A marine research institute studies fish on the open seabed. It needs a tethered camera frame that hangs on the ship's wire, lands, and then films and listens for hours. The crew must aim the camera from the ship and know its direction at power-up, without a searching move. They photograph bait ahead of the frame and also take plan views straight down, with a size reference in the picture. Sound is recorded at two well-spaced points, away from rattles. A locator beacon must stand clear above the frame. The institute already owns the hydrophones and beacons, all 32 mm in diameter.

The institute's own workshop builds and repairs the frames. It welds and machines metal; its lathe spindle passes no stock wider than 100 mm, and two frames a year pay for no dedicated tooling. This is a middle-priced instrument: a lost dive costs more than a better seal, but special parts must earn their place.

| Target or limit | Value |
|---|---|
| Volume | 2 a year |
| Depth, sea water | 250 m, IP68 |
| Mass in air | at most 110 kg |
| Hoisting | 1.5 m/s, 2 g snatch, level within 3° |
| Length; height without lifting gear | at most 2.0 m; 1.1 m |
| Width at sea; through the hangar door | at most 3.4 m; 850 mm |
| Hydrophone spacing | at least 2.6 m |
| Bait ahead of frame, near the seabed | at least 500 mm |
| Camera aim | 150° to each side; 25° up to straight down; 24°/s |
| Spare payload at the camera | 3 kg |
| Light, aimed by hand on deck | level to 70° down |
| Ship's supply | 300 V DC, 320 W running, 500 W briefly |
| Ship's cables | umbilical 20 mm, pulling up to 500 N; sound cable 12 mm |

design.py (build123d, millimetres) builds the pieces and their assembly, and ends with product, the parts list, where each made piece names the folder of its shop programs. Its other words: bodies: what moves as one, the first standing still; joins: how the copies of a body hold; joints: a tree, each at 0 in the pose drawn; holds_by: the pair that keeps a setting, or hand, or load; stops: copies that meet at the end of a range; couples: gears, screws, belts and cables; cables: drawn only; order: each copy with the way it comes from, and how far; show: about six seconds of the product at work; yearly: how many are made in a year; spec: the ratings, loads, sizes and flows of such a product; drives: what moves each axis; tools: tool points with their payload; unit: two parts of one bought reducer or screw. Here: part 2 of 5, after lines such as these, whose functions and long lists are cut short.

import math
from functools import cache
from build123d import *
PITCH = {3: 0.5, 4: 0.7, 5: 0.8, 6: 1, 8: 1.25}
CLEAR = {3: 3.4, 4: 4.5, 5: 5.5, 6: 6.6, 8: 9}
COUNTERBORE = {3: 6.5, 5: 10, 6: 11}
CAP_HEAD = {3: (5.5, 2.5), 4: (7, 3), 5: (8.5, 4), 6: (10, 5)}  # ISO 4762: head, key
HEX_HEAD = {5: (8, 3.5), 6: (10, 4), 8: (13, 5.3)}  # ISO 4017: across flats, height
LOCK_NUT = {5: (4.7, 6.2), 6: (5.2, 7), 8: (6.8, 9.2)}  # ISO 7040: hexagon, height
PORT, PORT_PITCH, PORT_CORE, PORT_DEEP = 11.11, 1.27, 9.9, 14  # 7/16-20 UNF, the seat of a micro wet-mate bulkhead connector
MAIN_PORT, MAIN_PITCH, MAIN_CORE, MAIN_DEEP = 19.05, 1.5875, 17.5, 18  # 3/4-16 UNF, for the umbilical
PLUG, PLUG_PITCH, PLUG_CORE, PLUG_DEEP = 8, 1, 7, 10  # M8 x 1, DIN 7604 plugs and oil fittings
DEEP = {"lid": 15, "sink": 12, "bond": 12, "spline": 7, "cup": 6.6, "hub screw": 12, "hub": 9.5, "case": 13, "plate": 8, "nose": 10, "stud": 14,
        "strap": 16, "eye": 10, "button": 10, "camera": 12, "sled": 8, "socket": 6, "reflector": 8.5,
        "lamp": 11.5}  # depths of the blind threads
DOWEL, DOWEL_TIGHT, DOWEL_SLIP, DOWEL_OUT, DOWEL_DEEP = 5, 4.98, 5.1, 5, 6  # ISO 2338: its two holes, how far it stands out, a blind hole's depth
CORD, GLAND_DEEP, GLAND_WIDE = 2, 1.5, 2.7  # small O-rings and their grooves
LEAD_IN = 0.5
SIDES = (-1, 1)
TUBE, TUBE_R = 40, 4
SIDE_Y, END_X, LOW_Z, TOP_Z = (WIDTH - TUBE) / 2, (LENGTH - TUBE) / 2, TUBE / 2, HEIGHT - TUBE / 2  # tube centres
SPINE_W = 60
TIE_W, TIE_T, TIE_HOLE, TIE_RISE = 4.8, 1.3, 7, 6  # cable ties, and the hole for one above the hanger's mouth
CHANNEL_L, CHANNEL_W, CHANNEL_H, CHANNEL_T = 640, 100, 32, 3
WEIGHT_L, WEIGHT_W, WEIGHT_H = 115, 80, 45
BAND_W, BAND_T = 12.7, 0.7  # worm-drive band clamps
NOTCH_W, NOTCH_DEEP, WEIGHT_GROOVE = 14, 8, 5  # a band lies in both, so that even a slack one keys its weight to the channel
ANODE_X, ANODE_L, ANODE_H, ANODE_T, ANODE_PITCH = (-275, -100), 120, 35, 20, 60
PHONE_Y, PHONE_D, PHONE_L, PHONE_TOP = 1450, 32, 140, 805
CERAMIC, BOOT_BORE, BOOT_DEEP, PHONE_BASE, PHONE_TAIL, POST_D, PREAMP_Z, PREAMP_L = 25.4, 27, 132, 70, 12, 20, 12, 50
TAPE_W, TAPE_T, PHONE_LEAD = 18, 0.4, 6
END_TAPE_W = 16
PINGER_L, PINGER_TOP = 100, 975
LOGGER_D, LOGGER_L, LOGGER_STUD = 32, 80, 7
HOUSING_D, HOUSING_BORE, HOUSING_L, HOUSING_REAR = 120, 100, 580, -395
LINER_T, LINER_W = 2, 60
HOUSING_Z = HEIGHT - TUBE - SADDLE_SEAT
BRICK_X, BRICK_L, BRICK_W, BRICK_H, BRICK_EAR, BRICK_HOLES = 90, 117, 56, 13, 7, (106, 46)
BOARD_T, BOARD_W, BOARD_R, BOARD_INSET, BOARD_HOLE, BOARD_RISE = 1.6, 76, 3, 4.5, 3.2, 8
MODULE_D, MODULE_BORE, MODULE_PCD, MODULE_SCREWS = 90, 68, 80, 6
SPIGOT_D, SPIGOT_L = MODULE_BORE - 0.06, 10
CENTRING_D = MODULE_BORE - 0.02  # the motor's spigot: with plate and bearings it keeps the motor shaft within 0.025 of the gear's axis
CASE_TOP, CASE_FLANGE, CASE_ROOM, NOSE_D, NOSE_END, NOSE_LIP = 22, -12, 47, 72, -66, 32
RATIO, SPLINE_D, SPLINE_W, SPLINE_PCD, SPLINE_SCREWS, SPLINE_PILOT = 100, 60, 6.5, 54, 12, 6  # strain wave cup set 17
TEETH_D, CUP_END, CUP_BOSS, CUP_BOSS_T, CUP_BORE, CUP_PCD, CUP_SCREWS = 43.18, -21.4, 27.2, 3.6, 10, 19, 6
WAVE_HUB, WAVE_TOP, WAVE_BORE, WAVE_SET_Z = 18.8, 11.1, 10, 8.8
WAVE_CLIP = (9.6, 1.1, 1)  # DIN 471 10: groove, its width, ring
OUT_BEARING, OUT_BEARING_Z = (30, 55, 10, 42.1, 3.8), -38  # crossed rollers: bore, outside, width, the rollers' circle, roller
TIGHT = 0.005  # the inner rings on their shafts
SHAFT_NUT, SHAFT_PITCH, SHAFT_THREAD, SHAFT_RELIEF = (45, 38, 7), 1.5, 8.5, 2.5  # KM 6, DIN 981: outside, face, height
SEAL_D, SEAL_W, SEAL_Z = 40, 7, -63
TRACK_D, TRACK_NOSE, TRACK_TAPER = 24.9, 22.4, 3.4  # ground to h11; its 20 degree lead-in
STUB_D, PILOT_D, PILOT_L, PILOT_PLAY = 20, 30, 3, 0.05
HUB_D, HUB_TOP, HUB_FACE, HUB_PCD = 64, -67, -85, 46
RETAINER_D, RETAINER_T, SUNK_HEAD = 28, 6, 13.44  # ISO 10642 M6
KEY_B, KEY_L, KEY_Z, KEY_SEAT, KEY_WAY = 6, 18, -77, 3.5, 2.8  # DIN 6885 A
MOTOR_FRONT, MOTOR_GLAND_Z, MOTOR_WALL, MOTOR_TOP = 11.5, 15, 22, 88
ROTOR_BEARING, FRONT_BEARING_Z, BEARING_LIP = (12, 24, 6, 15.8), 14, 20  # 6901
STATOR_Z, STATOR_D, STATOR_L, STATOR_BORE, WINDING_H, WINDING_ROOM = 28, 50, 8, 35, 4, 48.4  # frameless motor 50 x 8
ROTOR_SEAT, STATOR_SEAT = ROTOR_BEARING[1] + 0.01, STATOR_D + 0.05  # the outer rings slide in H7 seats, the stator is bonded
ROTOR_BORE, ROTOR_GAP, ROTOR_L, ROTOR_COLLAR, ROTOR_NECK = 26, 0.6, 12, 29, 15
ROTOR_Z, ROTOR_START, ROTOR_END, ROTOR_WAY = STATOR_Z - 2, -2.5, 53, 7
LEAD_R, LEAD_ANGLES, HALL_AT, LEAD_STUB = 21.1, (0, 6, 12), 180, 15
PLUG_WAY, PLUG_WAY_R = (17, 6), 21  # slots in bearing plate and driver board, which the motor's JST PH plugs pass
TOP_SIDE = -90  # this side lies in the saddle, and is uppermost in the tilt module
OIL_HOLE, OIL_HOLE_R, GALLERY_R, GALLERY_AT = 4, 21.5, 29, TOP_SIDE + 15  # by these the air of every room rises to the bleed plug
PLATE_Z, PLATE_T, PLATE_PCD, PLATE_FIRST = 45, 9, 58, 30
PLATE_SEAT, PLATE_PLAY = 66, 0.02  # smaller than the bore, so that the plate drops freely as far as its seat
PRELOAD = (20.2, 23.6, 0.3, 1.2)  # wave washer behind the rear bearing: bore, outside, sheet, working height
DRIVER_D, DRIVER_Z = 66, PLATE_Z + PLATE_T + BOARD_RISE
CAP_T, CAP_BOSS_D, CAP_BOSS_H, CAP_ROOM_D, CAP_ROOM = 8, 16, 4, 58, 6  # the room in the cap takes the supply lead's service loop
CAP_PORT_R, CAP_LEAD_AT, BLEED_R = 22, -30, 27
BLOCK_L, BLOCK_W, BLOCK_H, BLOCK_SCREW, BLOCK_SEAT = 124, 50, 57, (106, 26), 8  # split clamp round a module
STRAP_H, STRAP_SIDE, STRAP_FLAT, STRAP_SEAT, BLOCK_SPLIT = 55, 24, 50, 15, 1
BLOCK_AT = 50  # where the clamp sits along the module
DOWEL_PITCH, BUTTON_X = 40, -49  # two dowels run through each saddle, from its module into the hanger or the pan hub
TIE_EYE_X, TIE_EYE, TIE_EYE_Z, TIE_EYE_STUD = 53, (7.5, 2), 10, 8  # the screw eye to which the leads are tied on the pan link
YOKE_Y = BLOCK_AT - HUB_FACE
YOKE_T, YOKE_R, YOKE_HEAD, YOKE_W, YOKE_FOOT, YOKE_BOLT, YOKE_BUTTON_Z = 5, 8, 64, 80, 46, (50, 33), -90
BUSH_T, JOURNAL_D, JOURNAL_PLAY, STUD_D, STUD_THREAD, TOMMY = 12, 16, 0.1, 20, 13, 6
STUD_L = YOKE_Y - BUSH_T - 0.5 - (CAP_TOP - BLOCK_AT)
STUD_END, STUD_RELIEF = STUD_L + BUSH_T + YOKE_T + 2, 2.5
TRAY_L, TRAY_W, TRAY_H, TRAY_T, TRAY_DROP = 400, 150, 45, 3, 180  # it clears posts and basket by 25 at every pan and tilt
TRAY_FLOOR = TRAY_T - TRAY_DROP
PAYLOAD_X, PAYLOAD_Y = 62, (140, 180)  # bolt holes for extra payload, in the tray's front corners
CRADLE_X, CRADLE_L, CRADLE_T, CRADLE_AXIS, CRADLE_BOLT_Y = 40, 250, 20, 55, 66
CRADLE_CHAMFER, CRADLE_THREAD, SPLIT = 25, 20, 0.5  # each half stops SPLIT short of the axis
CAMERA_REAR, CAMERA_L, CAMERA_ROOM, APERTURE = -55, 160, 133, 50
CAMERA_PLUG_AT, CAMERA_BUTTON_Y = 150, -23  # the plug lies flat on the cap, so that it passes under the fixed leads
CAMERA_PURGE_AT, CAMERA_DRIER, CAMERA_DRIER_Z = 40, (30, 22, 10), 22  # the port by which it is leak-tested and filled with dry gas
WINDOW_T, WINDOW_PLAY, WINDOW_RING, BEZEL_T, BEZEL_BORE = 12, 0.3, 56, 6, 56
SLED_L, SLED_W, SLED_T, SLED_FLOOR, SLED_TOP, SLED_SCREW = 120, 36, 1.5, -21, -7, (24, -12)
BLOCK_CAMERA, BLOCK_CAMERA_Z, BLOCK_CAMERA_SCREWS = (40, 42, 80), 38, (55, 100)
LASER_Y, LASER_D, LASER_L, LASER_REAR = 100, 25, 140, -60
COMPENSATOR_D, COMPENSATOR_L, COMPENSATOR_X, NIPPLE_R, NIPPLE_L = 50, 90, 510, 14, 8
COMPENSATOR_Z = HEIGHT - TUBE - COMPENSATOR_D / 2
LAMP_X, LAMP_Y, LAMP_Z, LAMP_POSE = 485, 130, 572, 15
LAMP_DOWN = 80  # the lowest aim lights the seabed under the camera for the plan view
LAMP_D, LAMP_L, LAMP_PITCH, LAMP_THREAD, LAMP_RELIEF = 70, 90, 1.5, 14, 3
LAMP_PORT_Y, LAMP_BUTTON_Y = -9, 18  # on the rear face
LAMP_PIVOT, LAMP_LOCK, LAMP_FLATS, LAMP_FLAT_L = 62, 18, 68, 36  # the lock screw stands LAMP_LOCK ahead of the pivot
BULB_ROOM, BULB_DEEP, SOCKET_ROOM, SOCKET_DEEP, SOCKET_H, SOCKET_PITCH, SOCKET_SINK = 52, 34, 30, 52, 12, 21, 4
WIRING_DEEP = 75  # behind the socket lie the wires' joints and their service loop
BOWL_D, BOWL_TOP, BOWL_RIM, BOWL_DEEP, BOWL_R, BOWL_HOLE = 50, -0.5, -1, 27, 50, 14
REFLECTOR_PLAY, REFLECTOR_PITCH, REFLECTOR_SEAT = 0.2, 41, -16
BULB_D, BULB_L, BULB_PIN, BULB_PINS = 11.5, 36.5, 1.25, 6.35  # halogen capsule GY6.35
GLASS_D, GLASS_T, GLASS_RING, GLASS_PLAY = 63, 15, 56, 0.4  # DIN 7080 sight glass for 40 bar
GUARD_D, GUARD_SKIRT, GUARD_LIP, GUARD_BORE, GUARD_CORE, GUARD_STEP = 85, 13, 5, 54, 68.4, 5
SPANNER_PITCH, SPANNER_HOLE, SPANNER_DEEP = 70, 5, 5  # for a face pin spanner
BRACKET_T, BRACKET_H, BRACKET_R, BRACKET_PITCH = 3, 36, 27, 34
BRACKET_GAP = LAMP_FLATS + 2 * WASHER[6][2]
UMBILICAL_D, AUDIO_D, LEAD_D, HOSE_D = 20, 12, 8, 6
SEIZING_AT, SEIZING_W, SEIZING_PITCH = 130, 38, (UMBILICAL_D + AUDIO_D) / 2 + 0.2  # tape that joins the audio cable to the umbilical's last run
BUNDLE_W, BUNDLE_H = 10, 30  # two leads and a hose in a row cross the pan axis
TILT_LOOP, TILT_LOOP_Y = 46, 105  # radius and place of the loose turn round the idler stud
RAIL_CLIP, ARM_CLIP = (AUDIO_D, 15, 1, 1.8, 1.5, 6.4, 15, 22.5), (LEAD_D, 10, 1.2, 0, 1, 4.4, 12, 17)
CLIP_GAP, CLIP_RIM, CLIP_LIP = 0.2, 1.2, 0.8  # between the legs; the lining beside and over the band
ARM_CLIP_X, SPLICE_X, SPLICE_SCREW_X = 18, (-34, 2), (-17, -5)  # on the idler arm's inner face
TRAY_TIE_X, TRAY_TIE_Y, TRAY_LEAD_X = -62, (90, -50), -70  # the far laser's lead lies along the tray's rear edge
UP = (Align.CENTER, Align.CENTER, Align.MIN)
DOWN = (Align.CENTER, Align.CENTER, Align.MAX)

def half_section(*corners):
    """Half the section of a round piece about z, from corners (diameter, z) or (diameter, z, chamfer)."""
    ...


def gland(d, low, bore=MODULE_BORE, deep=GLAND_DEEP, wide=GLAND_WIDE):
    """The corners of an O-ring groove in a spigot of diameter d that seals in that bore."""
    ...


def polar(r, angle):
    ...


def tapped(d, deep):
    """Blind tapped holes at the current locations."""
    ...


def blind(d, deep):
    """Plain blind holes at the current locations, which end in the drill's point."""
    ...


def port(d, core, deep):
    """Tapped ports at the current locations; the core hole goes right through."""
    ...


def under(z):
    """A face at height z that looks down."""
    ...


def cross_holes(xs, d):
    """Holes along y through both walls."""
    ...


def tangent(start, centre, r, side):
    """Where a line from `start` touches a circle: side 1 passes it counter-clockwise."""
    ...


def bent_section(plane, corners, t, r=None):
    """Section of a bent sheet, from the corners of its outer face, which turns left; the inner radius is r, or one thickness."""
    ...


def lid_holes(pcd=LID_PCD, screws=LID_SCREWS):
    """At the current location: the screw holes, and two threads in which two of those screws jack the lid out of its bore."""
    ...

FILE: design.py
def make_hub_washer():
    """It draws the hub onto its shaft. In the pan module it also carries the weight of the head."""
    with BuildPart() as washer:
        revolve(half_section((CLEAR[6], 0), (RETAINER_D, 0, LEAD_IN), (RETAINER_D, RETAINER_T, LEAD_IN), (SUNK_HEAD, RETAINER_T),
                             (CLEAR[6], RETAINER_T - (SUNK_HEAD - CLEAR[6]) / 2)), Axis.Z)
    return washer.part


OIL_WAYS = [polar(GALLERY_R, GALLERY_AT), polar(OIL_HOLE_R, TOP_SIDE), polar(OIL_HOLE_R, -TOP_SIDE)]  # in line through housing and plate


def make_motor_housing():
    seat, stator = ROTOR_SEAT, STATOR_SEAT
    with BuildPart() as housing:
        revolve(half_section((BEARING_LIP, MOTOR_FRONT), (CENTRING_D, MOTOR_FRONT, 0.8), *gland(CENTRING_D, MOTOR_GLAND_Z),
                             (CENTRING_D, CASE_TOP), (MODULE_D, CASE_TOP, LEAD_IN), (MODULE_D, MOTOR_TOP, LEAD_IN),
                             (MODULE_BORE, MOTOR_TOP, 1), (MODULE_BORE, PLATE_Z + PLATE_T + 2), (PLATE_SEAT, PLATE_Z + PLATE_T),
                             (PLATE_SEAT, PLATE_Z), (stator, PLATE_Z, LEAD_IN), (stator, STATOR_Z),
                             (WINDING_ROOM, STATOR_Z), (WINDING_ROOM, MOTOR_WALL), (seat, MOTOR_WALL, LEAD_IN),
                             (seat, FRONT_BEARING_Z), (BEARING_LIP, FRONT_BEARING_Z)), Axis.Z)
        with Locations(under(CASE_TOP), Pos(0, 0, MOTOR_TOP)):
            with PolarLocations(MODULE_PCD / 2, MODULE_SCREWS):
                tapped(4, DEEP["case"])
        with Locations((0, 0, PLATE_Z)):
            with PolarLocations(PLATE_PCD / 2, 3, PLATE_FIRST):
                tapped(3, DEEP["plate"])
        with Locations(*OIL_WAYS):
            Hole(OIL_HOLE / 2)
        with Locations(*[Location((0, -MODULE_D / 2, BLOCK_AT + s * DOWEL_PITCH / 2), (90, 0, 0)) for s in SIDES]):
            blind(DOWEL_SLIP, DOWEL_DEEP)
    return housing.part


def make_rotor_shaft():
    """It is hollow, for the encoder rod. A circlip holds the wave generator against its shoulder."""
    seat, wave, rotor = ROTOR_BEARING[0] + TIGHT, WAVE_BORE - 0.01, ROTOR_BORE - 0.03
    shoulder, (groove, groove_w, _) = FRONT_BEARING_Z + ROTOR_BEARING[2], WAVE_CLIP
    with BuildPart() as shaft:
        revolve(half_section((ROTOR_WAY, ROTOR_START, 0.3), (wave, ROTOR_START, 0.3), (wave, -groove_w), (groove, -groove_w), (groove, 0), (wave, 0),
                             (wave, WAVE_TOP), (seat, WAVE_TOP, 0.3), (seat, shoulder),
                             (ROTOR_NECK, shoulder), (ROTOR_NECK, ROTOR_Z - 3), (ROTOR_COLLAR, ROTOR_Z - 3), (ROTOR_COLLAR, ROTOR_Z),
                             (rotor, ROTOR_Z), (rotor, ROTOR_Z + ROTOR_L, LEAD_IN), (ROTOR_NECK, ROTOR_Z + ROTOR_L),
                             (ROTOR_NECK, PLATE_Z), (seat, PLATE_Z), (seat, ROTOR_END, LEAD_IN), (ROTOR_WAY, ROTOR_END, 0.3)), Axis.Z)
    return shaft.part


def plug_ways():
    """The motor's leads come up here, with their plugs on."""
    with BuildSketch() as ways:
        with PolarLocations(PLUG_WAY_R, 2):
            SlotOverall(*PLUG_WAY, rotation=90)
    return ways.sketch


def make_bearing_plate():
    d, seat, floor = PLATE_SEAT - PLATE_PLAY, ROTOR_SEAT, ROTOR_BEARING[2] + PRELOAD[3]
    with BuildPart() as plate:
        revolve(half_section((seat, 0, LEAD_IN), (d, 0, LEAD_IN), (d, PLATE_T, LEAD_IN), (BEARING_LIP, PLATE_T),
                             (BEARING_LIP, floor), (seat, floor)), Axis.Z)
        with PolarLocations(PLATE_PCD / 2, 3, PLATE_FIRST):
            Hole(CLEAR[3] / 2)
        with PolarLocations(PLATE_PCD / 2, 2):
            Hole(3 / 2)  # tapped M3: two of its screws jack the plate out
        with Locations(*OIL_WAYS):
            Hole(OIL_HOLE / 2)
        extrude(plug_ways(), PLATE_T, mode=Mode.SUBTRACT)
    return plate.part


def make_driver_board():
    with BuildPart() as board:
        with BuildSketch():
            Circle(DRIVER_D / 2)
            with PolarLocations(PLATE_PCD / 2, 3, PLATE_FIRST):
                Circle(BOARD_HOLE / 2, mode=Mode.SUBTRACT)
        extrude(amount=BOARD_T)
        extrude(plug_ways(), BOARD_T, mode=Mode.SUBTRACT)
    return board.part


def cap_section():
    """Cap of a module or of the camera: z = 0 lies on the housing's end, the spigot points down."""
    return half_section((0, -SPIGOT_L), (SPIGOT_D, -SPIGOT_L, 0.8), *gland(SPIGOT_D, 3.3 - SPIGOT_L), (SPIGOT_D, 0),
                        (MODULE_D, 0, LEAD_IN), (MODULE_D, CAP_T, 0.8), (0, CAP_T))


CAP_LEAD, CAP_OIL, CAP_BLEED = polar(CAP_PORT_R, CAP_LEAD_AT), polar(CAP_PORT_R, -TOP_SIDE), polar(BLEED_R, TOP_SIDE)


def make_module_cap():
    with BuildPart() as cap:
        revolve(cap_section(), Axis.Z)
        with Locations((0, 0, -SPIGOT_L)):
            Cylinder(CAP_ROOM_D / 2, CAP_ROOM, align=UP, mode=Mode.SUBTRACT)
        revolve(half_section((0, 0), (0, -SPIGOT_L - CAP_BOSS_H), (CAP_BOSS_D, -SPIGOT_L - CAP_BOSS_H, LEAD_IN), (CAP_BOSS_D, 0)), Axis.Z)
        with Locations((0, 0, CAP_T)):
            tapped(8, DEEP["stud"])  # takes the idler stud on the tilt module
            with Locations(CAP_LEAD):
                port(PORT, PORT_CORE, PORT_DEEP)
            with Locations(CAP_OIL, CAP_BLEED):
                port(PLUG, PLUG_CORE, PLUG_DEEP)
            lid_holes(MODULE_PCD, MODULE_SCREWS)
    return cap.part


# ================================================================ head
def make_module_saddle():
    """The module lies along y in its hollow; its back, at +z, is bolted to the hanger or to the pan hub."""
    with BuildPart() as saddle:
        with BuildSketch(Plane.XZ):
            with Locations((0, BLOCK_SPLIT)):
                Rectangle(BLOCK_L, BLOCK_H - BLOCK_SPLIT, align=(Align.CENTER, Align.MIN))
            Circle(MODULE_D / 2, mode=Mode.SUBTRACT)
        extrude(amount=BLOCK_W / 2, both=True)
        Hole(PILOT_D / 2)
        with Locations(under(0)):
            with PolarLocations(HUB_PCD / 2, 4, 45):
                CounterBoreHole(CLEAR[5] / 2, COUNTERBORE[5] / 2, BLOCK_H - BLOCK_SEAT, BLOCK_H)
        with Locations(under(BLOCK_SPLIT)):
            with GridLocations(*BLOCK_SCREW, 2, 2):
                tapped(6, DEEP["strap"])
        with Locations((TIE_EYE_X, 0, BLOCK_H)):
            tapped(5, DEEP["eye"])
        with Locations((BUTTON_X, 0, BLOCK_H)):
            tapped(5, DEEP["button"])
        with GridLocations(0, DOWEL_PITCH, 1, 2):
            Hole(DOWEL_TIGHT / 2)
    return saddle.part


def make_module_strap():
    """The other half of the clamp, cut back so that the camera swings past it."""
    with BuildPart() as strap:
        with BuildSketch(Plane.XZ):
            half = [(STRAP_FLAT / 2, -STRAP_H), (BLOCK_L / 2, -STRAP_SIDE), (BLOCK_L / 2, -BLOCK_SPLIT)]
            Polygon(*half, *[(-x, z) for x, z in half[::-1]], align=None)
            Circle(MODULE_D / 2, mode=Mode.SUBTRACT)
        extrude(amount=BLOCK_W / 2, both=True)
        with Locations(under(-STRAP_H)):
            with GridLocations(*BLOCK_SCREW, 2, 2):
                CounterBoreHole(CLEAR[6] / 2, COUNTERBORE[6] / 2, STRAP_H - STRAP_SEAT, STRAP_H)
    return strap.part


def make_idler_stud():
    journal = JOURNAL_D - JOURNAL_PLAY
    with BuildPart() as stud:
        revolve(half_section((0, -STUD_THREAD), (8, -STUD_THREAD, 0.9), (8, -STUD_RELIEF), (6.2, -STUD_RELIEF), (6.2, 0),
                             (STUD_D, 0, LEAD_IN), (STUD_D, STUD_L, LEAD_IN), (journal, STUD_L), (journal, STUD_END, 1), (0, STUD_END)), Axis.Z)
        with Locations(Location((0, 0, STUD_L / 2), (0, 90, 0))):
            Hole(TOMMY / 2)  # a bar through this tightens it
    return stud.part


def make_idler_bush():
    """It has the output hub's face, so that both yoke arms are alike."""
    pilot = PILOT_D - PILOT_PLAY
    with BuildPart() as bush:
        revolve(half_section((JOURNAL_D, -BUSH_T, LEAD_IN), (HUB_D, -BUSH_T, LEAD_IN), (HUB_D, 0, LEAD_IN), (pilot, 0),
                             (pilot, YOKE_T, LEAD_IN), (JOURNAL_D, YOKE_T)), Axis.Z)
        with PolarLocations(HUB_PCD / 2, 4, 45):
            Hole(5 / 2)  # tapped M5
    return bush.part


ARM_SCREWS = [(x, -TILT_LOOP - ARM_CLIP[6]) for x in (*SPLICE_SCREW_X, ARM_CLIP_X)]  # of the camera lead's splice and clip


def make_yoke_arm():
    """The tilt axis is y; the inner face lies at y = 0 and the foot points to +y. Its sole is left bare, to bond the tray to the anode."""
    knee = TRAY_FLOOR + 30
    with BuildPart() as arm:
        extrude(bent_section(Plane.YZ, [(0, knee), (0, TRAY_FLOOR), (YOKE_FOOT, TRAY_FLOOR)], YOKE_T, YOKE_R), YOKE_W / 2, both=True)
        with BuildSketch(Plane.XZ):
            Polygon((-YOKE_W / 2, knee), (YOKE_W / 2, knee), (YOKE_HEAD / 2, 0), (-YOKE_HEAD / 2, 0), align=None)
            Circle(YOKE_HEAD / 2)
            Circle(PILOT_D / 2 + 0.1, mode=Mode.SUBTRACT)
            with PolarLocations(HUB_PCD / 2, 4, 45):
                Circle(CLEAR[5] / 2, mode=Mode.SUBTRACT)
            with Locations((DOWEL_PITCH / 2, 0)):
                Circle(DOWEL_TIGHT / 2, mode=Mode.SUBTRACT)
            with Locations((0, YOKE_BUTTON_Z)):
                Circle(5 / 2, mode=Mode.SUBTRACT)  # tapped M5
            with Locations(*ARM_SCREWS):
                Circle(4 / 2, mode=Mode.SUBTRACT)  # tapped M4
        extrude(amount=-YOKE_T)
        with Locations((0, YOKE_BOLT[1])):
            with GridLocations(YOKE_BOLT[0], 0, 2, 1):
                Hole(CLEAR[6] / 2)
    return arm.part


def make_camera_tray():
    w = TRAY_L / 2
    with BuildPart() as tray:
        extrude(bent_section(Plane.YZ, [(-w, TRAY_H), (-w, 0), (w, 0), (w, TRAY_H)], TRAY_T), TRAY_W / 2, both=True)
        fillet(tray.edges().filter_by(Axis.Y).group_by(Axis.Z)[-1], 5)
        with GridLocations(YOKE_BOLT[0], 2 * (YOKE_Y + YOKE_BOLT[1]), 2, 2):
            Hole(CLEAR[6] / 2)
        with GridLocations(2 * CRADLE_X, 2 * CRADLE_BOLT_Y, 2, 2):
            Hole(CLEAR[6] / 2)
        with Locations(*[(PAYLOAD_X, s * y) for s in SIDES for y in PAYLOAD_Y]):
            Hole(CLEAR[6] / 2)
        with Locations(*[(TRAY_TIE_X, y) for y in TRAY_TIE_Y]):
            Hole(TIE_HOLE / 2)
    return tray.part


def cradle_outline():
    """Half a split block that holds the camera and keeps both lasers parallel to it; its back looks toward +y."""
    with BuildSketch() as outline:
        with Locations((0, SPLIT)):
            Rectangle(CRADLE_L, CRADLE_AXIS - SPLIT, align=(Align.CENTER, Align.MIN))
        chamfer(outline.vertices().group_by(Axis.Y)[-1], CRADLE_CHAMFER)
        Circle(MODULE_D / 2, mode=Mode.SUBTRACT)
        with GridLocations(2 * LASER_Y, 0, 2, 1):
            Circle(LASER_D / 2, mode=Mode.SUBTRACT)
    return outline.sketch


def make_camera_cradle():
    with BuildPart() as cradle:
        extrude(cradle_outline(), CRADLE_T / 2, both=True)
        with Locations(*[Location((s * CRADLE_BOLT_Y, y, 0), (turn, 0, 0)) for s in SIDES for y, turn in ((SPLIT, 90), (CRADLE_AXIS, -90))]):
            port(6, 6 - PITCH[6], CRADLE_THREAD)
    return cradle.part


def make_cradle_cap():
    with BuildPart() as cap:
        extrude(cradle_outline(), CRADLE_T / 2, both=True)
        cross_holes([s * CRADLE_BOLT_Y for s in SIDES], CLEAR[6])
    return cap.part


def face_gland(ring, z):
    """The corners of the groove for an O-ring of bore `ring` in a face at height z that looks up, from outside in."""
    outer, inner = ring + CORD + GLAND_WIDE, ring + CORD - GLAND_WIDE
    return [(outer, z), (outer, z - GLAND_DEEP), (inner, z - GLAND_DEEP), (inner, z)]


def make_camera_body():
    """z runs from the rear end to the window."""
    seat = CAMERA_L - WINDOW_T
    with BuildPart() as body:
        revolve(half_section((MODULE_BORE, 0, 1), (MODULE_D, 0, LEAD_IN), (MODULE_D, CAMERA_L, LEAD_IN), (MODULE_BORE, CAMERA_L, LEAD_IN),
                             (MODULE_BORE, seat), *face_gland(WINDOW_RING, seat), (APERTURE, seat, LEAD_IN), (APERTURE, CAMERA_ROOM),
                             (MODULE_BORE, CAMERA_ROOM)), Axis.Z)
        with Locations(under(0), Pos(0, 0, CAMERA_L)):
            with PolarLocations(MODULE_PCD / 2, MODULE_SCREWS):
                tapped(4, DEEP["camera"])
    return body.part


def make_camera_window():
    d = MODULE_BORE - WINDOW_PLAY
    with BuildPart() as window:
        revolve(half_section((0, 0), (d, 0, LEAD_IN), (d, WINDOW_T, LEAD_IN), (0, WINDOW_T)), Axis.Z)
    return window.part


def make_camera_bezel():
    with BuildPart() as bezel:
        revolve(half_section((BEZEL_BORE, 0), (MODULE_D, 0, LEAD_IN), (MODULE_D, BEZEL_T, 0.8), (BEZEL_BORE, BEZEL_T, 3)), Axis.Z)
        with PolarLocations(MODULE_PCD / 2, MODULE_SCREWS):
            Hole(CLEAR[4] / 2)
    return bezel.part


CAMERA_PURGE = polar(CAP_PORT_R, CAMERA_PURGE_AT)


def make_camera_cap():
    with BuildPart() as cap:
        revolve(cap_section(), Axis.Z)
        with Locations((0, 0, CAP_T)):
            port(PORT, PORT_CORE, PORT_DEEP)
            with Locations(CAMERA_PURGE):
                port(PLUG, PLUG_CORE, PLUG_DEEP)
            with Locations((0, CAMERA_BUTTON_Y)):
                tapped(5, DEEP["button"])
            lid_holes(MODULE_PCD, MODULE_SCREWS)
        with Locations(Pos(0, SLED_SCREW[1]) * under(-SPIGOT_L)):
            with GridLocations(SLED_SCREW[0], 0, 2, 1):
                tapped(3, DEEP["sled"])
    return cap.part


def make_camera_sled():
    """It stands on the cap's inner face, z = 0, and carries the camera block on its floor, toward -y."""
    low = SLED_FLOOR - SLED_T
    with BuildPart() as sled:
        extrude(bent_section(Plane.YZ, [(low, SLED_L), (low, 0), (SLED_TOP, 0)], SLED_T), SLED_W / 2, both=True)
        with Locations((0, SLED_SCREW[1])):
            with GridLocations(SLED_SCREW[0], 0, 2, 1):
                Hole(CLEAR[3] / 2)
        with Locations(*[Location((0, 0, z), (90, 0, 0)) for z in BLOCK_CAMERA_SCREWS]):
            Hole(CLEAR[3] / 2)
    return sled.part


# ================================================================ lamps: z = 0 is the glass's seat, the light goes to +z
def make_lamp_body():
    """Its threads are anodised, all but the anode's."""
    relief = LAMP_D - 1.5 * LAMP_PITCH
    with BuildPart() as body:
        revolve(half_section((0, -LAMP_L), (LAMP_D, -LAMP_L, 4), (LAMP_D, -LAMP_THREAD - LAMP_RELIEF), (relief, -LAMP_THREAD - LAMP_RELIEF),
                             (relief, -LAMP_THREAD), (LAMP_D, -LAMP_THREAD), (LAMP_D, 0, 1), *face_gland(GLASS_RING, 0),
                             (BULB_ROOM, 0, LEAD_IN), (BULB_ROOM, -BULB_DEEP), (SOCKET_ROOM, -BULB_DEEP, LEAD_IN),
                             (SOCKET_ROOM, -WIRING_DEEP), (0, -WIRING_DEEP)), Axis.Z)
        with Locations(Pos(0, LAMP_PORT_Y) * under(-LAMP_L)):
            port(PORT, PORT_CORE, PORT_DEEP)
        with Locations(Pos(0, LAMP_BUTTON_Y) * under(-LAMP_L)):
            tapped(5, DEEP["button"])
        with Locations((0, 0, -BULB_DEEP)):
            with GridLocations(0, REFLECTOR_PITCH, 1, 2):
                tapped(3, DEEP["reflector"])
        with Locations(*[Location((s * LAMP_FLATS / 2, 0, LAMP_LOCK / 2 - LAMP_PIVOT), (0, s * 90, 0)) for s in SIDES]):
            Box(LAMP_FLAT_L, LAMP_D, LAMP_D, align=UP, mode=Mode.SUBTRACT)
            with GridLocations(LAMP_LOCK, 0, 2, 1):
                tapped(6, DEEP["lamp"])
    return body.part


def make_reflector():
    """The bowl is polished and left bare, and has room for finger and thumb. The socket is screwed to its back, and is drawn out with it."""
    rim, spigot, back = BULB_ROOM - REFLECTOR_PLAY, SOCKET_ROOM - 2 * REFLECTOR_PLAY, SOCKET_H - SOCKET_DEEP
    with BuildPart() as reflector:
        with BuildSketch(Plane.XZ):
            with BuildLine():
                bowl = RadiusArc((BOWL_D / 2, BOWL_RIM), (BOWL_HOLE / 2, -BOWL_DEEP), BOWL_R)
                Polyline(bowl @ 1, (BOWL_HOLE / 2, back), (spigot / 2 - LEAD_IN, back), (spigot / 2, back + LEAD_IN), (spigot / 2, -BULB_DEEP),
                         (rim / 2 - LEAD_IN, -BULB_DEEP), (rim / 2, LEAD_IN - BULB_DEEP), (rim / 2, BOWL_TOP), (BOWL_D / 2, BOWL_TOP), bowl @ 0)
            make_face()
        revolve(axis=Axis.Z)
        with GridLocations(0, REFLECTOR_PITCH, 1, 2):
            CounterBoreHole(CLEAR[3] / 2, COUNTERBORE[3] / 2, -REFLECTOR_SEAT, BULB_DEEP)
        with Locations(under(back)):
            with GridLocations(SOCKET_PITCH, 0, 2, 1):
                tapped(3, DEEP["socket"])
    return reflector.part


def make_lamp_guard():
    """The white screw ring that presses the glass on its O-ring. It is acetal, so that its wet thread neither galls nor corrodes."""
    top, relief, pane = GLASS_T + GUARD_LIP, LAMP_D + 0.5, GLASS_D + GLASS_PLAY
    with BuildPart() as guard:
        revolve(half_section((LAMP_D, -GUARD_SKIRT), (GUARD_D, -GUARD_SKIRT, 1), (GUARD_D, top, 3), (GUARD_BORE, top, 2), (GUARD_BORE, GLASS_T),
                             (pane, GLASS_T), (pane, GUARD_STEP, LEAD_IN), (GUARD_CORE, GUARD_STEP), (GUARD_CORE, LAMP_RELIEF),
                             (relief, LAMP_RELIEF), (relief, 0), (LAMP_D, 0)), Axis.Z)
        with Locations((0, 0, top)):
            with GridLocations(SPANNER_PITCH, 0, 2, 1):
                blind(SPANNER_HOLE, SPANNER_DEEP)
    return guard.part


def make_lamp_bracket():
    """Its back lies on x = 0, against the front rail; the cheeks reach back and down to the pivot."""
    w, stub = BRACKET_GAP / 2 + BRACKET_T, -18
    pivot = Vector(LAMP_X - (END_X - TUBE / 2), LAMP_Z - TOP_Z)
    lower, upper = Vector(stub, -BRACKET_H / 2), Vector(2 * stub, BRACKET_H / 2)
    play = math.degrees((CLEAR[6] - 6) / 2 / LAMP_LOCK)
    with BuildPart() as bracket:
        extrude(bent_section(Plane.XY, [(stub, -w), (0, -w), (0, w), (stub, w)], BRACKET_T), BRACKET_H / 2, both=True)
        with BuildSketch(Plane.XZ.offset(w - BRACKET_T), Plane.XZ.offset(-w)):
            Polygon(lower, (stub, BRACKET_H / 2), upper, tangent(upper, pivot, BRACKET_R, 1), pivot, tangent(lower, pivot, BRACKET_R, -1), align=None)
            with Locations(pivot):
                Circle(BRACKET_R)
                Circle(CLEAR[6] / 2, mode=Mode.SUBTRACT)
            with BuildLine(mode=Mode.PRIVATE) as swing:  # the ends of the lock screw's slot limit the aim
                CenterArc(pivot, LAMP_LOCK, play - LAMP_DOWN, LAMP_DOWN - 2 * play)
            SlotArc(swing.line.edge(), CLEAR[6], mode=Mode.SUBTRACT)
        extrude(amount=BRACKET_T)
        with Locations(*[Location((0, s * BRACKET_PITCH / 2, 0), (0, 90, 0)) for s in SIDES]):
            Hole(CLEAR[6] / 2)
    return bracket.part


# ================================================================ bought: fasteners, bearings, seals
def hexagon(across, z=0):
    with BuildSketch(Plane.XY.offset(z)) as outline:
        RegularPolygon(across / 2, 6, major_radius=False)
    return outline.sketch


@cache
def make_cap_screw(d, length):
    head, key = CAP_HEAD[d]
    with BuildPart() as screw:
        revolve(half_section((0, -length), (d, -length, 0.1 * d), (d, 0), (head, 0), (head, d, 0.08 * d), (0, d)), Axis.Z)
        extrude(hexagon(key, d), -0.55 * d, mode=Mode.SUBTRACT)
    return screw.part


def make_sunk_screw():
    """ISO 10642 M6 x 16; z = 0 is the top of its head."""
    with BuildPart() as screw:
        revolve(half_section((0, -16), (6, -16, 0.6), (6, (6 - SUNK_HEAD) / 2), (SUNK_HEAD, 0), (0, 0)), Axis.Z)
        extrude(hexagon(4), -2.5, mode=Mode.SUBTRACT)
    return screw.part


@cache
def make_hex_bolt(d, length):
    with BuildPart() as bolt:
        extrude(hexagon(HEX_HEAD[d][0]), HEX_HEAD[d][1])
        Cylinder(d / 2, length, align=DOWN)
    return bolt.part


@cache
def make_lock_nut(d):
    across, (body, height) = HEX_HEAD[d][0], LOCK_NUT[d]
    with BuildPart() as nut:
        extrude(hexagon(across), body)
        Cylinder(0.47 * across, height, align=UP)
        Hole(d / 2)
    return nut.part


@cache
def make_ring(bore, outside, thick):
    """A washer, spacer or liner."""
    with BuildPart() as ring:
        Cylinder(outside / 2, thick, align=UP)
        Hole(bore / 2)
    return ring.part


@cache
def make_pin(d, length):
    """A dowel, disc magnet or round pane."""
    with BuildPart() as pin:
        revolve(half_section((0, 0), (d, 0, 0.3), (d, length, 0.3), (0, length)), Axis.Z)
    return pin.part


@cache
def make_o_ring(bore, cord):
    with BuildPart() as ring:
        Torus((bore + cord) / 2, cord / 2)
    return ring.part


@cache
def make_standoff(d, across, length, stud, deep):
    with BuildPart() as standoff:
        extrude(hexagon(across), length)
        Cylinder(d / 2, stud, align=DOWN)
        with Locations((0, 0, length)):
            Hole(d / 2, deep)
    return standoff.part


def make_set_screw():
    with BuildPart() as screw:
        Cylinder(1.5, 5, align=DOWN)
        extrude(hexagon(1.5), -2, mode=Mode.SUBTRACT)
    return screw.part


def raceway(d, width):
    """The corners of the groove in which the balls run, from below."""
    return [(d, 0.25 * width), (d - 0.2 * width, 0.4 * width), (d - 0.2 * width, 0.6 * width), (d, 0.75 * width)]


def make_inner_ring(bore, outside, width, ring):
    with BuildPart() as inner:
        revolve(half_section((bore, 0), (ring, 0), *raceway(ring, width), (ring, width), (bore, width)), Axis.Z)
    return inner.part


def make_outer_ring(bore, outside, width, ring):
    """With the balls and their cage, which stand back from the faces and are drawn as one ring."""
    race = outside - (ring - bore)
    with BuildPart() as outer:
        revolve(half_section((race, 0), (outside, 0, 0.3), (outside, width, 0.3), (race, width), (race, width - 0.5),
                             (ring + 0.1, width - 0.5), *raceway(ring + 0.1, width)[::-1], (ring + 0.1, 0.5), (race, 0.5)), Axis.Z)
    return outer.part


def roller_track(d):
    """The corners of the V in which the crossed rollers run, from below."""
    middle, half = OUT_BEARING[2] / 2, OUT_BEARING[4] / math.sqrt(2)
    return [(d, middle - half), (d + 2 * half, middle), (d, middle + half)]


def make_output_inner_ring():
    """With the rollers, which are drawn as one ridge."""
    bore, _, width, pitch, _ = OUT_BEARING
    ring, track = pitch - 0.5, roller_track(pitch)
    with BuildPart() as inner:
        revolve(half_section((bore, 0, LEAD_IN), (ring, 0), (ring, track[0][1]), *track, (ring, track[-1][1]), (ring, width),
                             (bore, width, LEAD_IN)), Axis.Z)
    return inner.part


def make_output_outer_ring():
    _, outside, width, pitch, _ = OUT_BEARING
    ring = pitch + 0.5
    with BuildPart() as outer:
        revolve(half_section((ring, 0), (outside, 0, LEAD_IN), (outside, width, LEAD_IN), (ring, width), *roller_track(ring)[::-1]), Axis.Z)
    return outer.part


def make_shaft_nut():
    """Its narrow face lies on z = 0."""
    outside, face, high = SHAFT_NUT
    with BuildPart() as nut:
        revolve(half_section((OUT_BEARING[0], 0), (face, 0), (outside, 2), (outside, high, LEAD_IN), (OUT_BEARING[0], high)), Axis.Z)
        with PolarLocations(outside / 2, 4):
            Box(4, 5, high, align=UP, mode=Mode.SUBTRACT)  # for a hook spanner
    return nut.part


def make_shaft_circlip():
    r = WAVE_CLIP[0] / 2
    with BuildPart() as clip:
        with BuildSketch():
            with Locations((0, 0.35)):
                Circle(r + 1.45)
            with Locations((0, -r - 1.1)):
                with GridLocations(5.4, 0, 2, 1):
                    Circle(1.6)
                    Circle(0.75, mode=Mode.SUBTRACT)
            Circle(r, mode=Mode.SUBTRACT)
            Rectangle(2.4, 2 * r, align=(Align.CENTER, Align.MAX), mode=Mode.SUBTRACT)
        extrude(amount=WAVE_CLIP[2])
    return clip.part


def make_wave_washer():
    bore, outside, thick, high = PRELOAD
    wave = (high - thick) / 2
    rims = [Edge.make_spline([(*polar(d / 2, a), wave + wave * math.cos(math.radians(3 * a))) for a in range(0, 360, 10)], periodic=True)
            for d in (bore, outside)]
    with BuildPart() as washer:
        extrude(Face.make_surface_from_curves(*rims), amount=thick, dir=(0, 0, 1))
    return washer.part

def make_key():
    with BuildPart() as key:
        with BuildSketch():
            SlotOverall(KEY_L, KEY_B)
        extrude(amount=KEY_B)
    return key.part


def make_lip_seal():
    """The air side lies on z = 0; the lips are drawn as they sit on their track."""
    d, w = TRACK_D, SEAL_W
    with BuildPart() as seal:
        revolve(half_section((d, 0.3), (d + 3, 0), (SEAL_D, 0, 0.5), (SEAL_D, w, 0.5), (SEAL_D - 4, w), (SEAL_D - 4, 2), (d + 4.5, 2),
                             (d + 5, w - 0.5), (d + 3, w - 0.4), (d, 5), (d + 3, 2), (d, 0.7)), Axis.Z)
    return seal.part


def make_screw_plug():
    with BuildPart() as plug:
        Cylinder(PLUG / 2, 8, align=DOWN)
        Cylinder(6, 1.5, align=UP)
        extrude(hexagon(12, 1.5), 4)  # a spanner reaches it under the spine
    return plug.part


# ================================================================ bought: reducer and motor
def make_circular_spline():
    with BuildPart() as ring:
        Cylinder(SPLINE_D / 2, SPLINE_W, align=UP)
        chamfer(ring.edges().filter_by(GeomType.CIRCLE), 0.6)
        Hole(0.501 * TEETH_D)  # the fine teeth are drawn as smooth faces
        with PolarLocations(SPLINE_PCD / 2, SPLINE_SCREWS):
            Hole(3.5 / 2)
    return ring.part


def make_flexspline():
    d, t, low = 0.993 * TEETH_D, 0.5, CUP_END
    with BuildPart() as cup:
        revolve(half_section((CUP_BORE, low), (CUP_BOSS, low), (CUP_BOSS, low + t / 2), (d - t, low + t / 2, 2), (d - t, -t), (d, 0),
                             (d, SPLINE_W), (d - 3 * t, SPLINE_W), (d - 3 * t, low + 1.5 * t, 1.7), (CUP_BOSS, low + 1.5 * t),
                             (CUP_BOSS, low + CUP_BOSS_T), (CUP_BORE, low + CUP_BOSS_T)), Axis.Z)
        with PolarLocations(CUP_PCD / 2, CUP_SCREWS):
            Hole(CLEAR[5] / 2)
    return cup.part


WAVE_SET_SEATS = [Rot(0, 0, a) * Location((WAVE_BORE / 2 + 4.99, 0, WAVE_SET_Z), (0, 90, 0)) for a in (0, -90)]


def make_wave_generator():
    """The Oldham coupling between its hub and its cam is drawn solid."""
    d, race, top = 0.95 * TEETH_D, 0.82 * TEETH_D, SPLINE_W - 0.3
    with BuildPart() as plug:
        revolve(half_section((WAVE_BORE, 0), (d, 0), (d, top), (race + 2.4, top), (race + 2.4, top / 2), (race - 2.4, top / 2),
                             (race - 2.4, top), (WAVE_HUB, top), (WAVE_HUB, WAVE_TOP), (WAVE_BORE, WAVE_TOP)), Axis.Z)
        with Locations(*WAVE_SET_SEATS):
            Cylinder(1.5, 12, mode=Mode.SUBTRACT)
    return plug.part


def make_stator():
    with BuildPart() as stack:
        Cylinder(STATOR_D / 2, STATOR_L, align=UP)
        Hole(STATOR_BORE / 2)
        with PolarLocations(STATOR_BORE / 2, 18):
            Box(2.4, 1.2, STATOR_L, align=UP, mode=Mode.SUBTRACT)  # slot mouths
    return stack.part


def make_windings():
    """Both end windings, with the Hall board and the first, sleeved, length of the leads."""
    outer, inner, top = STATOR_D - 3.2, STATOR_BORE + 2.6, STATOR_L + WINDING_H
    with BuildPart() as windings:
        revolve(half_section((inner, -WINDING_H, 1.2), (outer, -WINDING_H, 1.2), (outer, 0), (inner, 0)), Axis.Z)
        revolve(half_section((inner, STATOR_L), (outer, STATOR_L), (outer, top, 1.2), (inner, top, 1.2)), Axis.Z)
        with Locations(*[Rot(0, 0, a) * Pos(LEAD_R, 0, top) for a in (HALL_AT, *LEAD_ANGLES)]):
            Cylinder(0.7, LEAD_STUB, align=UP)
        with Locations((*polar(LEAD_R - 0.5, HALL_AT), top)):
            Box(4, 14, 1.2, align=UP)
    return windings.part


def make_rotor():
    r = STATOR_BORE / 2 - ROTOR_GAP
    with BuildPart() as rotor:
        Cylinder(r, ROTOR_L, align=UP)
        Hole(ROTOR_BORE / 2)
        with PolarLocations(r, 20):
            Box(4.3, 0.5, ROTOR_L, align=UP, mode=Mode.SUBTRACT)  # between the magnets
    return rotor.part


# ================================================================ bought: connectors, electrics, sensors
BULKHEAD = (PORT, 12, 17, 14, 20)  # thread, its length, hexagon, nose, locking sleeve
MAIN_BULKHEAD = (MAIN_PORT, 15, 25, 24, 32)
HEX_H, NOSE_TOP, SLEEVE_LOW, SLEEVE_TOP, PLUG_TOP = 7, 24, 10, 40, 62  # heights over a connector's seat
ELBOW_H, ELBOW_RISE = 22, 12


def make_bulkhead(thread, length, across, nose, sleeve):
    with BuildPart() as bulkhead:
        extrude(hexagon(across), HEX_H)
        Cylinder(thread / 2, length, align=DOWN)
        Cylinder(nose / 2, NOSE_TOP, align=UP)
    return bulkhead.part


def make_cable_plug(lead, thread, length, across, nose, sleeve):
    """A plug in its locking sleeve, moulded over a lead of that diameter, drawn about its bulkhead's seat."""
    with BuildPart() as plug:
        revolve(half_section((nose, SLEEVE_LOW), (sleeve, SLEEVE_LOW, 1), (sleeve, SLEEVE_TOP, 2), (max(nose, lead + 3), SLEEVE_TOP),
                             (lead + 3, PLUG_TOP), (lead, PLUG_TOP), (lead, NOSE_TOP), (nose, NOSE_TOP)), Axis.Z)
    return plug.part


ELBOW_OUT = Location((3, 0, ELBOW_RISE), (0, 90, 0))  # where its plug sits


def make_elbow_bulkhead():
    with BuildPart() as elbow:
        Cylinder(9.5, ELBOW_H, align=UP)
        Cylinder(PORT / 2, BULKHEAD[1], align=DOWN)
        with Locations(ELBOW_OUT):
            Cylinder(BULKHEAD[3] / 2, NOSE_TOP, align=UP)
    return elbow.part


def make_oil_elbow():
    with BuildPart() as elbow:
        extrude(hexagon(11), 15)
        Cylinder(PLUG / 2, 7, align=DOWN)
        with Locations(Location((0, 0, 10), (0, 90, 0))):
            Cylinder(4, 14, align=UP)
    return elbow.part


def make_compensator():
    """A spring-loaded oil bladder in a can; its two nipples and its switch lead leave at -z, and the oil is pumped in at +z."""
    with BuildPart() as can:
        revolve(half_section((0, -COMPENSATOR_L / 2), (COMPENSATOR_D, -COMPENSATOR_L / 2, 2), (COMPENSATOR_D, COMPENSATOR_L / 2, 2),
                             (0, COMPENSATOR_L / 2)), Axis.Z)
        with Locations((0, 0, -COMPENSATOR_L / 2)):
            with PolarLocations(NIPPLE_R, 3, 90):
                Cylinder(4, NIPPLE_L, align=DOWN)
        extrude(hexagon(12, COMPENSATOR_L / 2), NIPPLE_L / 2)
        with Locations((0, 0, COMPENSATOR_L / 2)):
            Cylinder(4, 2 * NIPPLE_L, align=UP)  # fill valve
    return can.part


def make_converter():
    with BuildPart() as brick:
        Box(BRICK_L, BRICK_W, BRICK_EAR, align=UP)
        Box(BRICK_L - 22, BRICK_W, BRICK_H, align=UP)
        with GridLocations(*BRICK_HOLES, 2, 2):
            Hole(CLEAR[3] / 2)
    return brick.part


def make_ring_terminal(hole, palm, thick, length, barrel):
    """Its palm lies on z = 0; the wire leaves toward +x."""
    end = length - palm / 2
    with BuildPart() as terminal:
        Cylinder(palm / 2, thick, align=UP)
        Box(end / 2 + thick, barrel + 1, thick, align=(Align.MIN, Align.CENTER, Align.MIN))
        with Locations(Location((end, 0, barrel / 2 + 0.1), (0, 90, 0))):
            Cylinder(barrel / 2, end / 2, align=DOWN)
        Hole(hole / 2)
    return terminal.part


@cache
def make_pack(length, width, height):
    """A desiccant pack or leak probe on an adhesive pad."""
    with BuildPart() as pack:
        Box(length, width, height, align=DOWN)
        fillet(pack.edges().filter_by(Axis.Z), 3)
    return pack.part


def make_camera_block():
    w, h, length = BLOCK_CAMERA
    with BuildPart() as block:
        with Locations((0, 0, BLOCK_CAMERA_Z)):
            Box(w, h, length, align=UP)
            Cylinder(17, length + 12, align=UP)  # lens barrel
        with Locations(*[Location((0, -h / 2, z), (90, 0, 0)) for z in BLOCK_CAMERA_SCREWS]):
            Hole(1.5, 6)
    return block.part


def make_laser():
    with BuildPart() as laser:
        revolve(half_section((0, -15), (12, -15), (16, 0), (LASER_D, 0, 1), (LASER_D, LASER_L, 1), (12, LASER_L), (12, LASER_L - 2),
                             (0, LASER_L - 2)), Axis.Z)
    return laser.part


def make_bulb():
    """Halogen capsule with GY6.35 pins; its pinch stands on z = 0."""
    pinch = 10
    with BuildPart() as bulb:
        with Locations((0, 0, pinch)):
            Cylinder(BULB_D / 2, BULB_L - pinch, align=UP)
        fillet(bulb.edges().sort_by(Axis.Z)[-1], 4)
        Box(BULB_D - 1, 4, pinch, align=UP)
        with GridLocations(BULB_PINS, 0, 2, 1):
            Cylinder(BULB_PIN / 2, 7.5, align=DOWN)
    return bulb.part


def make_bulb_socket():
    with BuildPart() as socket:
        Cylinder(SOCKET_ROOM / 2 - 0.5, SOCKET_H, align=UP)
        with Locations((0, 0, SOCKET_H)):
            with GridLocations(0, BULB_PINS, 1, 2):
                Hole(BULB_PIN / 2, 8)
        with Locations(under(0)):
            with GridLocations(SOCKET_PITCH, 0, 2, 1):
                CounterBoreHole(CLEAR[3] / 2, 3.1, SOCKET_SINK)
    return socket.part


def make_hydrophone_boot():
    """z = 0 is the hydrophone's lower end."""
    with BuildPart() as boot:
        Cylinder(PHONE_D / 2, PHONE_L, align=UP)
        fillet(boot.edges().sort_by(Axis.Z)[-1], 9)
        Cylinder(BOOT_BORE / 2, BOOT_DEEP, align=UP, mode=Mode.SUBTRACT)
    return boot.part


def make_hydrophone_base():
    """It holds the potted preamplifier, and the post that carries both ceramic tubes."""
    with BuildPart() as base:
        revolve(half_section((0, -PHONE_TAIL), (9, -PHONE_TAIL), (14, 0), (BOOT_BORE, 0), (BOOT_BORE, PHONE_BASE), (POST_D, PHONE_BASE),
                             (POST_D, PREAMP_Z), (0, PREAMP_Z)), Axis.Z)
    return base.part


def make_pinger():
    with BuildPart() as pinger:
        Cylinder(PHONE_D / 2, PINGER_L, align=DOWN)
        fillet(pinger.edges().sort_by(Axis.Z)[-1], 9)
    return pinger.part


def make_logger():
    with BuildPart() as logger:
        revolve(half_section((0, -LOGGER_STUD), (6, -LOGGER_STUD), (6, 0), (LOGGER_D, 0, 1), (LOGGER_D, LOGGER_L, 4), (0, LOGGER_L)), Axis.Z)
    return logger.part


def make_anode():
    with BuildPart() as anode:
        Box(ANODE_L, ANODE_H, ANODE_T, align=UP)
        chamfer(anode.faces().sort_by(Axis.Z)[-1].edges(), 4)
        with GridLocations(ANODE_PITCH, 0, 2, 1):
            Hole(CLEAR[6] / 2)
    return anode.part


# ================================================================ bought: bands, tape and rigging
def band_round(inside, thick):
    """The section of a band drawn tight round the face `inside`."""
    with BuildSketch() as band:
        add(inside)
        offset(amount=thick)
        add(inside, mode=Mode.SUBTRACT)
    return band.sketch


def round_spine(r, drop):
    """What a band encloses: the spine, about the origin, and a cylinder whose axis lies `drop` below."""
    corner = Vector(SPINE_W / 2, TUBE / 2)
    low = corner if r > SPINE_W / 2 else Vector(SPINE_W / 2, -TUBE / 2)
    span = low - Vector(0, -drop)
    a = math.atan2(span.Y, span.X) - math.acos(r / span.length)
    touch = (r * math.cos(a), r * math.sin(a) - drop)
    half = [touch, *([] if low == corner else [(low.X, low.Y)]), (corner.X, corner.Y)]
    with BuildSketch() as inside:
        with BuildLine():
            Polyline(*half, *[(-x, y) for x, y in half[::-1]])
            ThreePointArc((-touch[0], touch[1]), (0, -drop - r), touch)
        make_face()
    return inside.sketch


def worm_housing(y):
    with Locations((0, y + BAND_T / 2, 0)):
        Box(20, 9, BAND_W, align=(Align.CENTER, Align.MIN, Align.CENTER))
    with Locations(Location((0, y + 5.5, 0), (0, 90, 0))):
        Cylinder(4, 17, align=UP)


def make_housing_band():
    with BuildPart() as band:
        extrude(band_round(round_spine(HOUSING_D / 2 + LINER_T, TOP_Z - HOUSING_Z), BAND_T), BAND_W / 2, both=True)
        worm_housing(TUBE / 2)
    return band.part


def make_compensator_band():
    with BuildPart() as band:
        extrude(band_round(round_spine(COMPENSATOR_D / 2, TOP_Z - COMPENSATOR_Z), BAND_T), BAND_W / 2, both=True)
        worm_housing(TUBE / 2)
    return band.part


def make_ballast_band():
    top = CHANNEL_T + WEIGHT_H - WEIGHT_GROOVE
    half = [(CHANNEL_W / 2, 0), (CHANNEL_W / 2, CHANNEL_H - NOTCH_DEEP), (WEIGHT_W / 2, top)]
    with BuildSketch() as inside:
        Polygon(*half, *[(-x, y) for x, y in half[::-1]], align=None)
        fillet(inside.vertices().group_by(Axis.Y)[0], 2 * CHANNEL_T)
    with BuildPart() as band:
        extrude(band_round(inside.sketch, BAND_T), BAND_W / 2, both=True)
        worm_housing(top)
    return band.part


def make_lead_tape():
    """A few turns round the crossbar and the hydrophone lead behind it."""
    h, out = TUBE / 2, TUBE / 2 + PHONE_LEAD + 1
    with BuildSketch() as inside:
        Polygon((h, -h), (h, h), (-h, h), (-out, 3), (-out, -3), (-h, -h), align=None)
        fillet(inside.vertices().group_by(Axis.X)[-1], TUBE_R)
    with BuildPart() as tape:
        extrude(band_round(inside.sketch, TAPE_T), TAPE_W / 2, both=True)
    return tape.part


def make_end_tape():
    """A few turns round a bare tube."""
    with BuildSketch() as inside:
        RectangleRounded(TUBE, TUBE, TUBE_R)
    with BuildPart() as tape:
        extrude(band_round(inside.sketch, TAPE_T), END_TAPE_W / 2, both=True)
    return tape.part


def make_spine_tie(below=0):
    """Round the spine, the hydrophone leads on it, and leads of the diameter `below` under it."""
    top, bottom = TUBE / 2 + PHONE_LEAD + 1.4, -TUBE / 2 - 1.05 * below
    with BuildSketch() as inside:
        with Locations((0, (top + bottom) / 2)):
            RectangleRounded(SPINE_W, top - bottom, TUBE_R)
    with BuildPart() as tie:
        extrude(band_round(inside.sketch, TIE_T), TIE_W / 2, both=True)
        with Locations((0, top + TIE_T / 2)):
            Box(8, 6, 8, align=(Align.CENTER, Align.MIN, Align.CENTER))  # its ratchet head
    return tie.part


def make_bundle_tie():
    """It hangs from the origin toward -y."""
    with BuildSketch() as inside:
        with Locations((0, -BUNDLE_H / 2)):
            SlotOverall(BUNDLE_H, BUNDLE_W, rotation=90)
    with BuildPart() as tie:
        extrude(band_round(inside.sketch, TIE_T), TIE_W / 2, both=True)
        with Locations((BUNDLE_W / 2 + TIE_T / 2, -BUNDLE_H / 2)):
            Box(6, 8, 8, align=(Align.MIN, Align.CENTER, Align.CENTER))  # its ratchet head
    return tie.part


def outward(first, second):
    """The angle at which a string that runs counter-clockwise leaves one disc (x, y, radius) for the next."""
    (x0, y0, r0), (x1, y1, r1) = first, second
    return math.degrees(math.atan2(y1 - y0, x1 - x0) - math.acos((r0 - r1) / math.hypot(x1 - x0, y1 - y0)))


def round_discs(discs, more=0):
    """The outline of a string drawn round discs that have grown by `more`."""
    outs = [outward(a, b) for a, b in zip(discs, discs[1:] + discs[:1])]
    with BuildSketch() as outline:
        with BuildLine():
            arcs = [CenterArc((x, y), r + more, outs[k - 1], (outs[k] - outs[k - 1]) % 360) for k, (x, y, r) in enumerate(discs)]
            for a, b in zip(arcs, arcs[1:] + arcs[:1]):
                Line(a @ 1, b @ 0)
        make_face()
    return outline.sketch


def make_tie(*discs):
    """A cable tie round those discs; its ratchet head lies between the first two."""
    (x0, y0, r0), (x1, y1, r1) = discs[:2]
    with BuildPart() as tie:
        extrude(round_discs(discs, TIE_T), TIE_W / 2, both=True)
        extrude(round_discs(discs), TIE_W / 2, both=True, mode=Mode.SUBTRACT)
        with Locations(Pos((x0 + x1) / 2, (y0 + y1) / 2) * Rot(0, 0, outward(*discs[:2])) * Pos((r0 + r1 + TIE_T) / 2, 0) * Rot(0, 90, 0)):
            Box(8, 7, 6, align=UP)
            with Locations((0, 0, TIE_T / 2)):
                Box(TIE_W + 0.4, 4, 6, align=UP, mode=Mode.SUBTRACT)  # the tail and the pawl lie here
    return tie.part


def make_umbilical_tape():
    """The umbilical runs along z, the audio cable beside it at +x."""
    cables = [(0, 0, UMBILICAL_D / 2 + 0.1), (SEIZING_PITCH, 0, AUDIO_D / 2 + 0.1)]
    with BuildPart() as tape:
        extrude(round_discs(cables, TAPE_T), SEIZING_W / 2, both=True)
        extrude(round_discs(cables), SEIZING_W / 2, both=True, mode=Mode.SUBTRACT)
    return tape.part


def clip_axis(d, wide, t, lining, *_):
    """How far a P-clip holds its cable from the face."""
    return d / 2 + lining + t


def clip_legs(d, wide, t, *_):
    return 2 * t + CLIP_GAP


def make_p_clip(d, wide, t, lining, bend, hole, reach, end):
    """The lower leg lies on z = 0; the cable runs along y, and the screw stands at +x."""
    r, knee, axis, upper = d / 2 + lining + t / 2, bend + t / 2, d / 2 + lining + t, 1.5 * t + CLIP_GAP
    fall = math.degrees(math.asin((axis - upper - knee) / (r + knee)))
    foot = polar(r + knee, fall)[0]
    with BuildPart() as clip:
        with BuildLine(Plane.XZ) as path:
            Line((end, t / 2), (0, t / 2))
            CenterArc((0, axis), r, -90, -270 - fall)
            CenterArc((foot, upper + knee), knee, 180 - fall, 90 + fall)
            Line((foot, upper), (end, upper))
        with BuildSketch(Plane((end, 0, t / 2), x_dir=(0, 1, 0), z_dir=(-1, 0, 0))):
            Rectangle(wide, t)
        sweep(path=path.line)
        with Locations((reach, 0)):
            Cylinder(hole / 2, axis, align=UP, mode=Mode.SUBTRACT)
        fillet(clip.edges().filter_by(Axis.Z).group_by(Axis.X)[-1], 0.4 * wide)
    return clip.part


def make_clip_lining():
    """A rubber channel that grips the band's edges."""
    _, wide, t, lining, *_ = RAIL_CLIP
    with BuildPart() as rubber:
        with BuildSketch(Plane.YZ):
            with Locations((0, -CLIP_LIP)):
                Rectangle(wide + 2 * CLIP_RIM, CLIP_LIP + t + lining, align=(Align.CENTER, Align.MIN))
            with Locations((0, t / 2)):
                Rectangle(wide + 0.1, t + 0.1, mode=Mode.SUBTRACT)
            Rectangle(wide - 4, 2 * CLIP_LIP, align=(Align.CENTER, Align.MAX), mode=Mode.SUBTRACT)
        revolve(axis=Axis((0, 0, clip_axis(*RAIL_CLIP)), (0, 1, 0)), revolution_arc=288)
        split(bisect_by=Plane.XY)
    return rubber.part
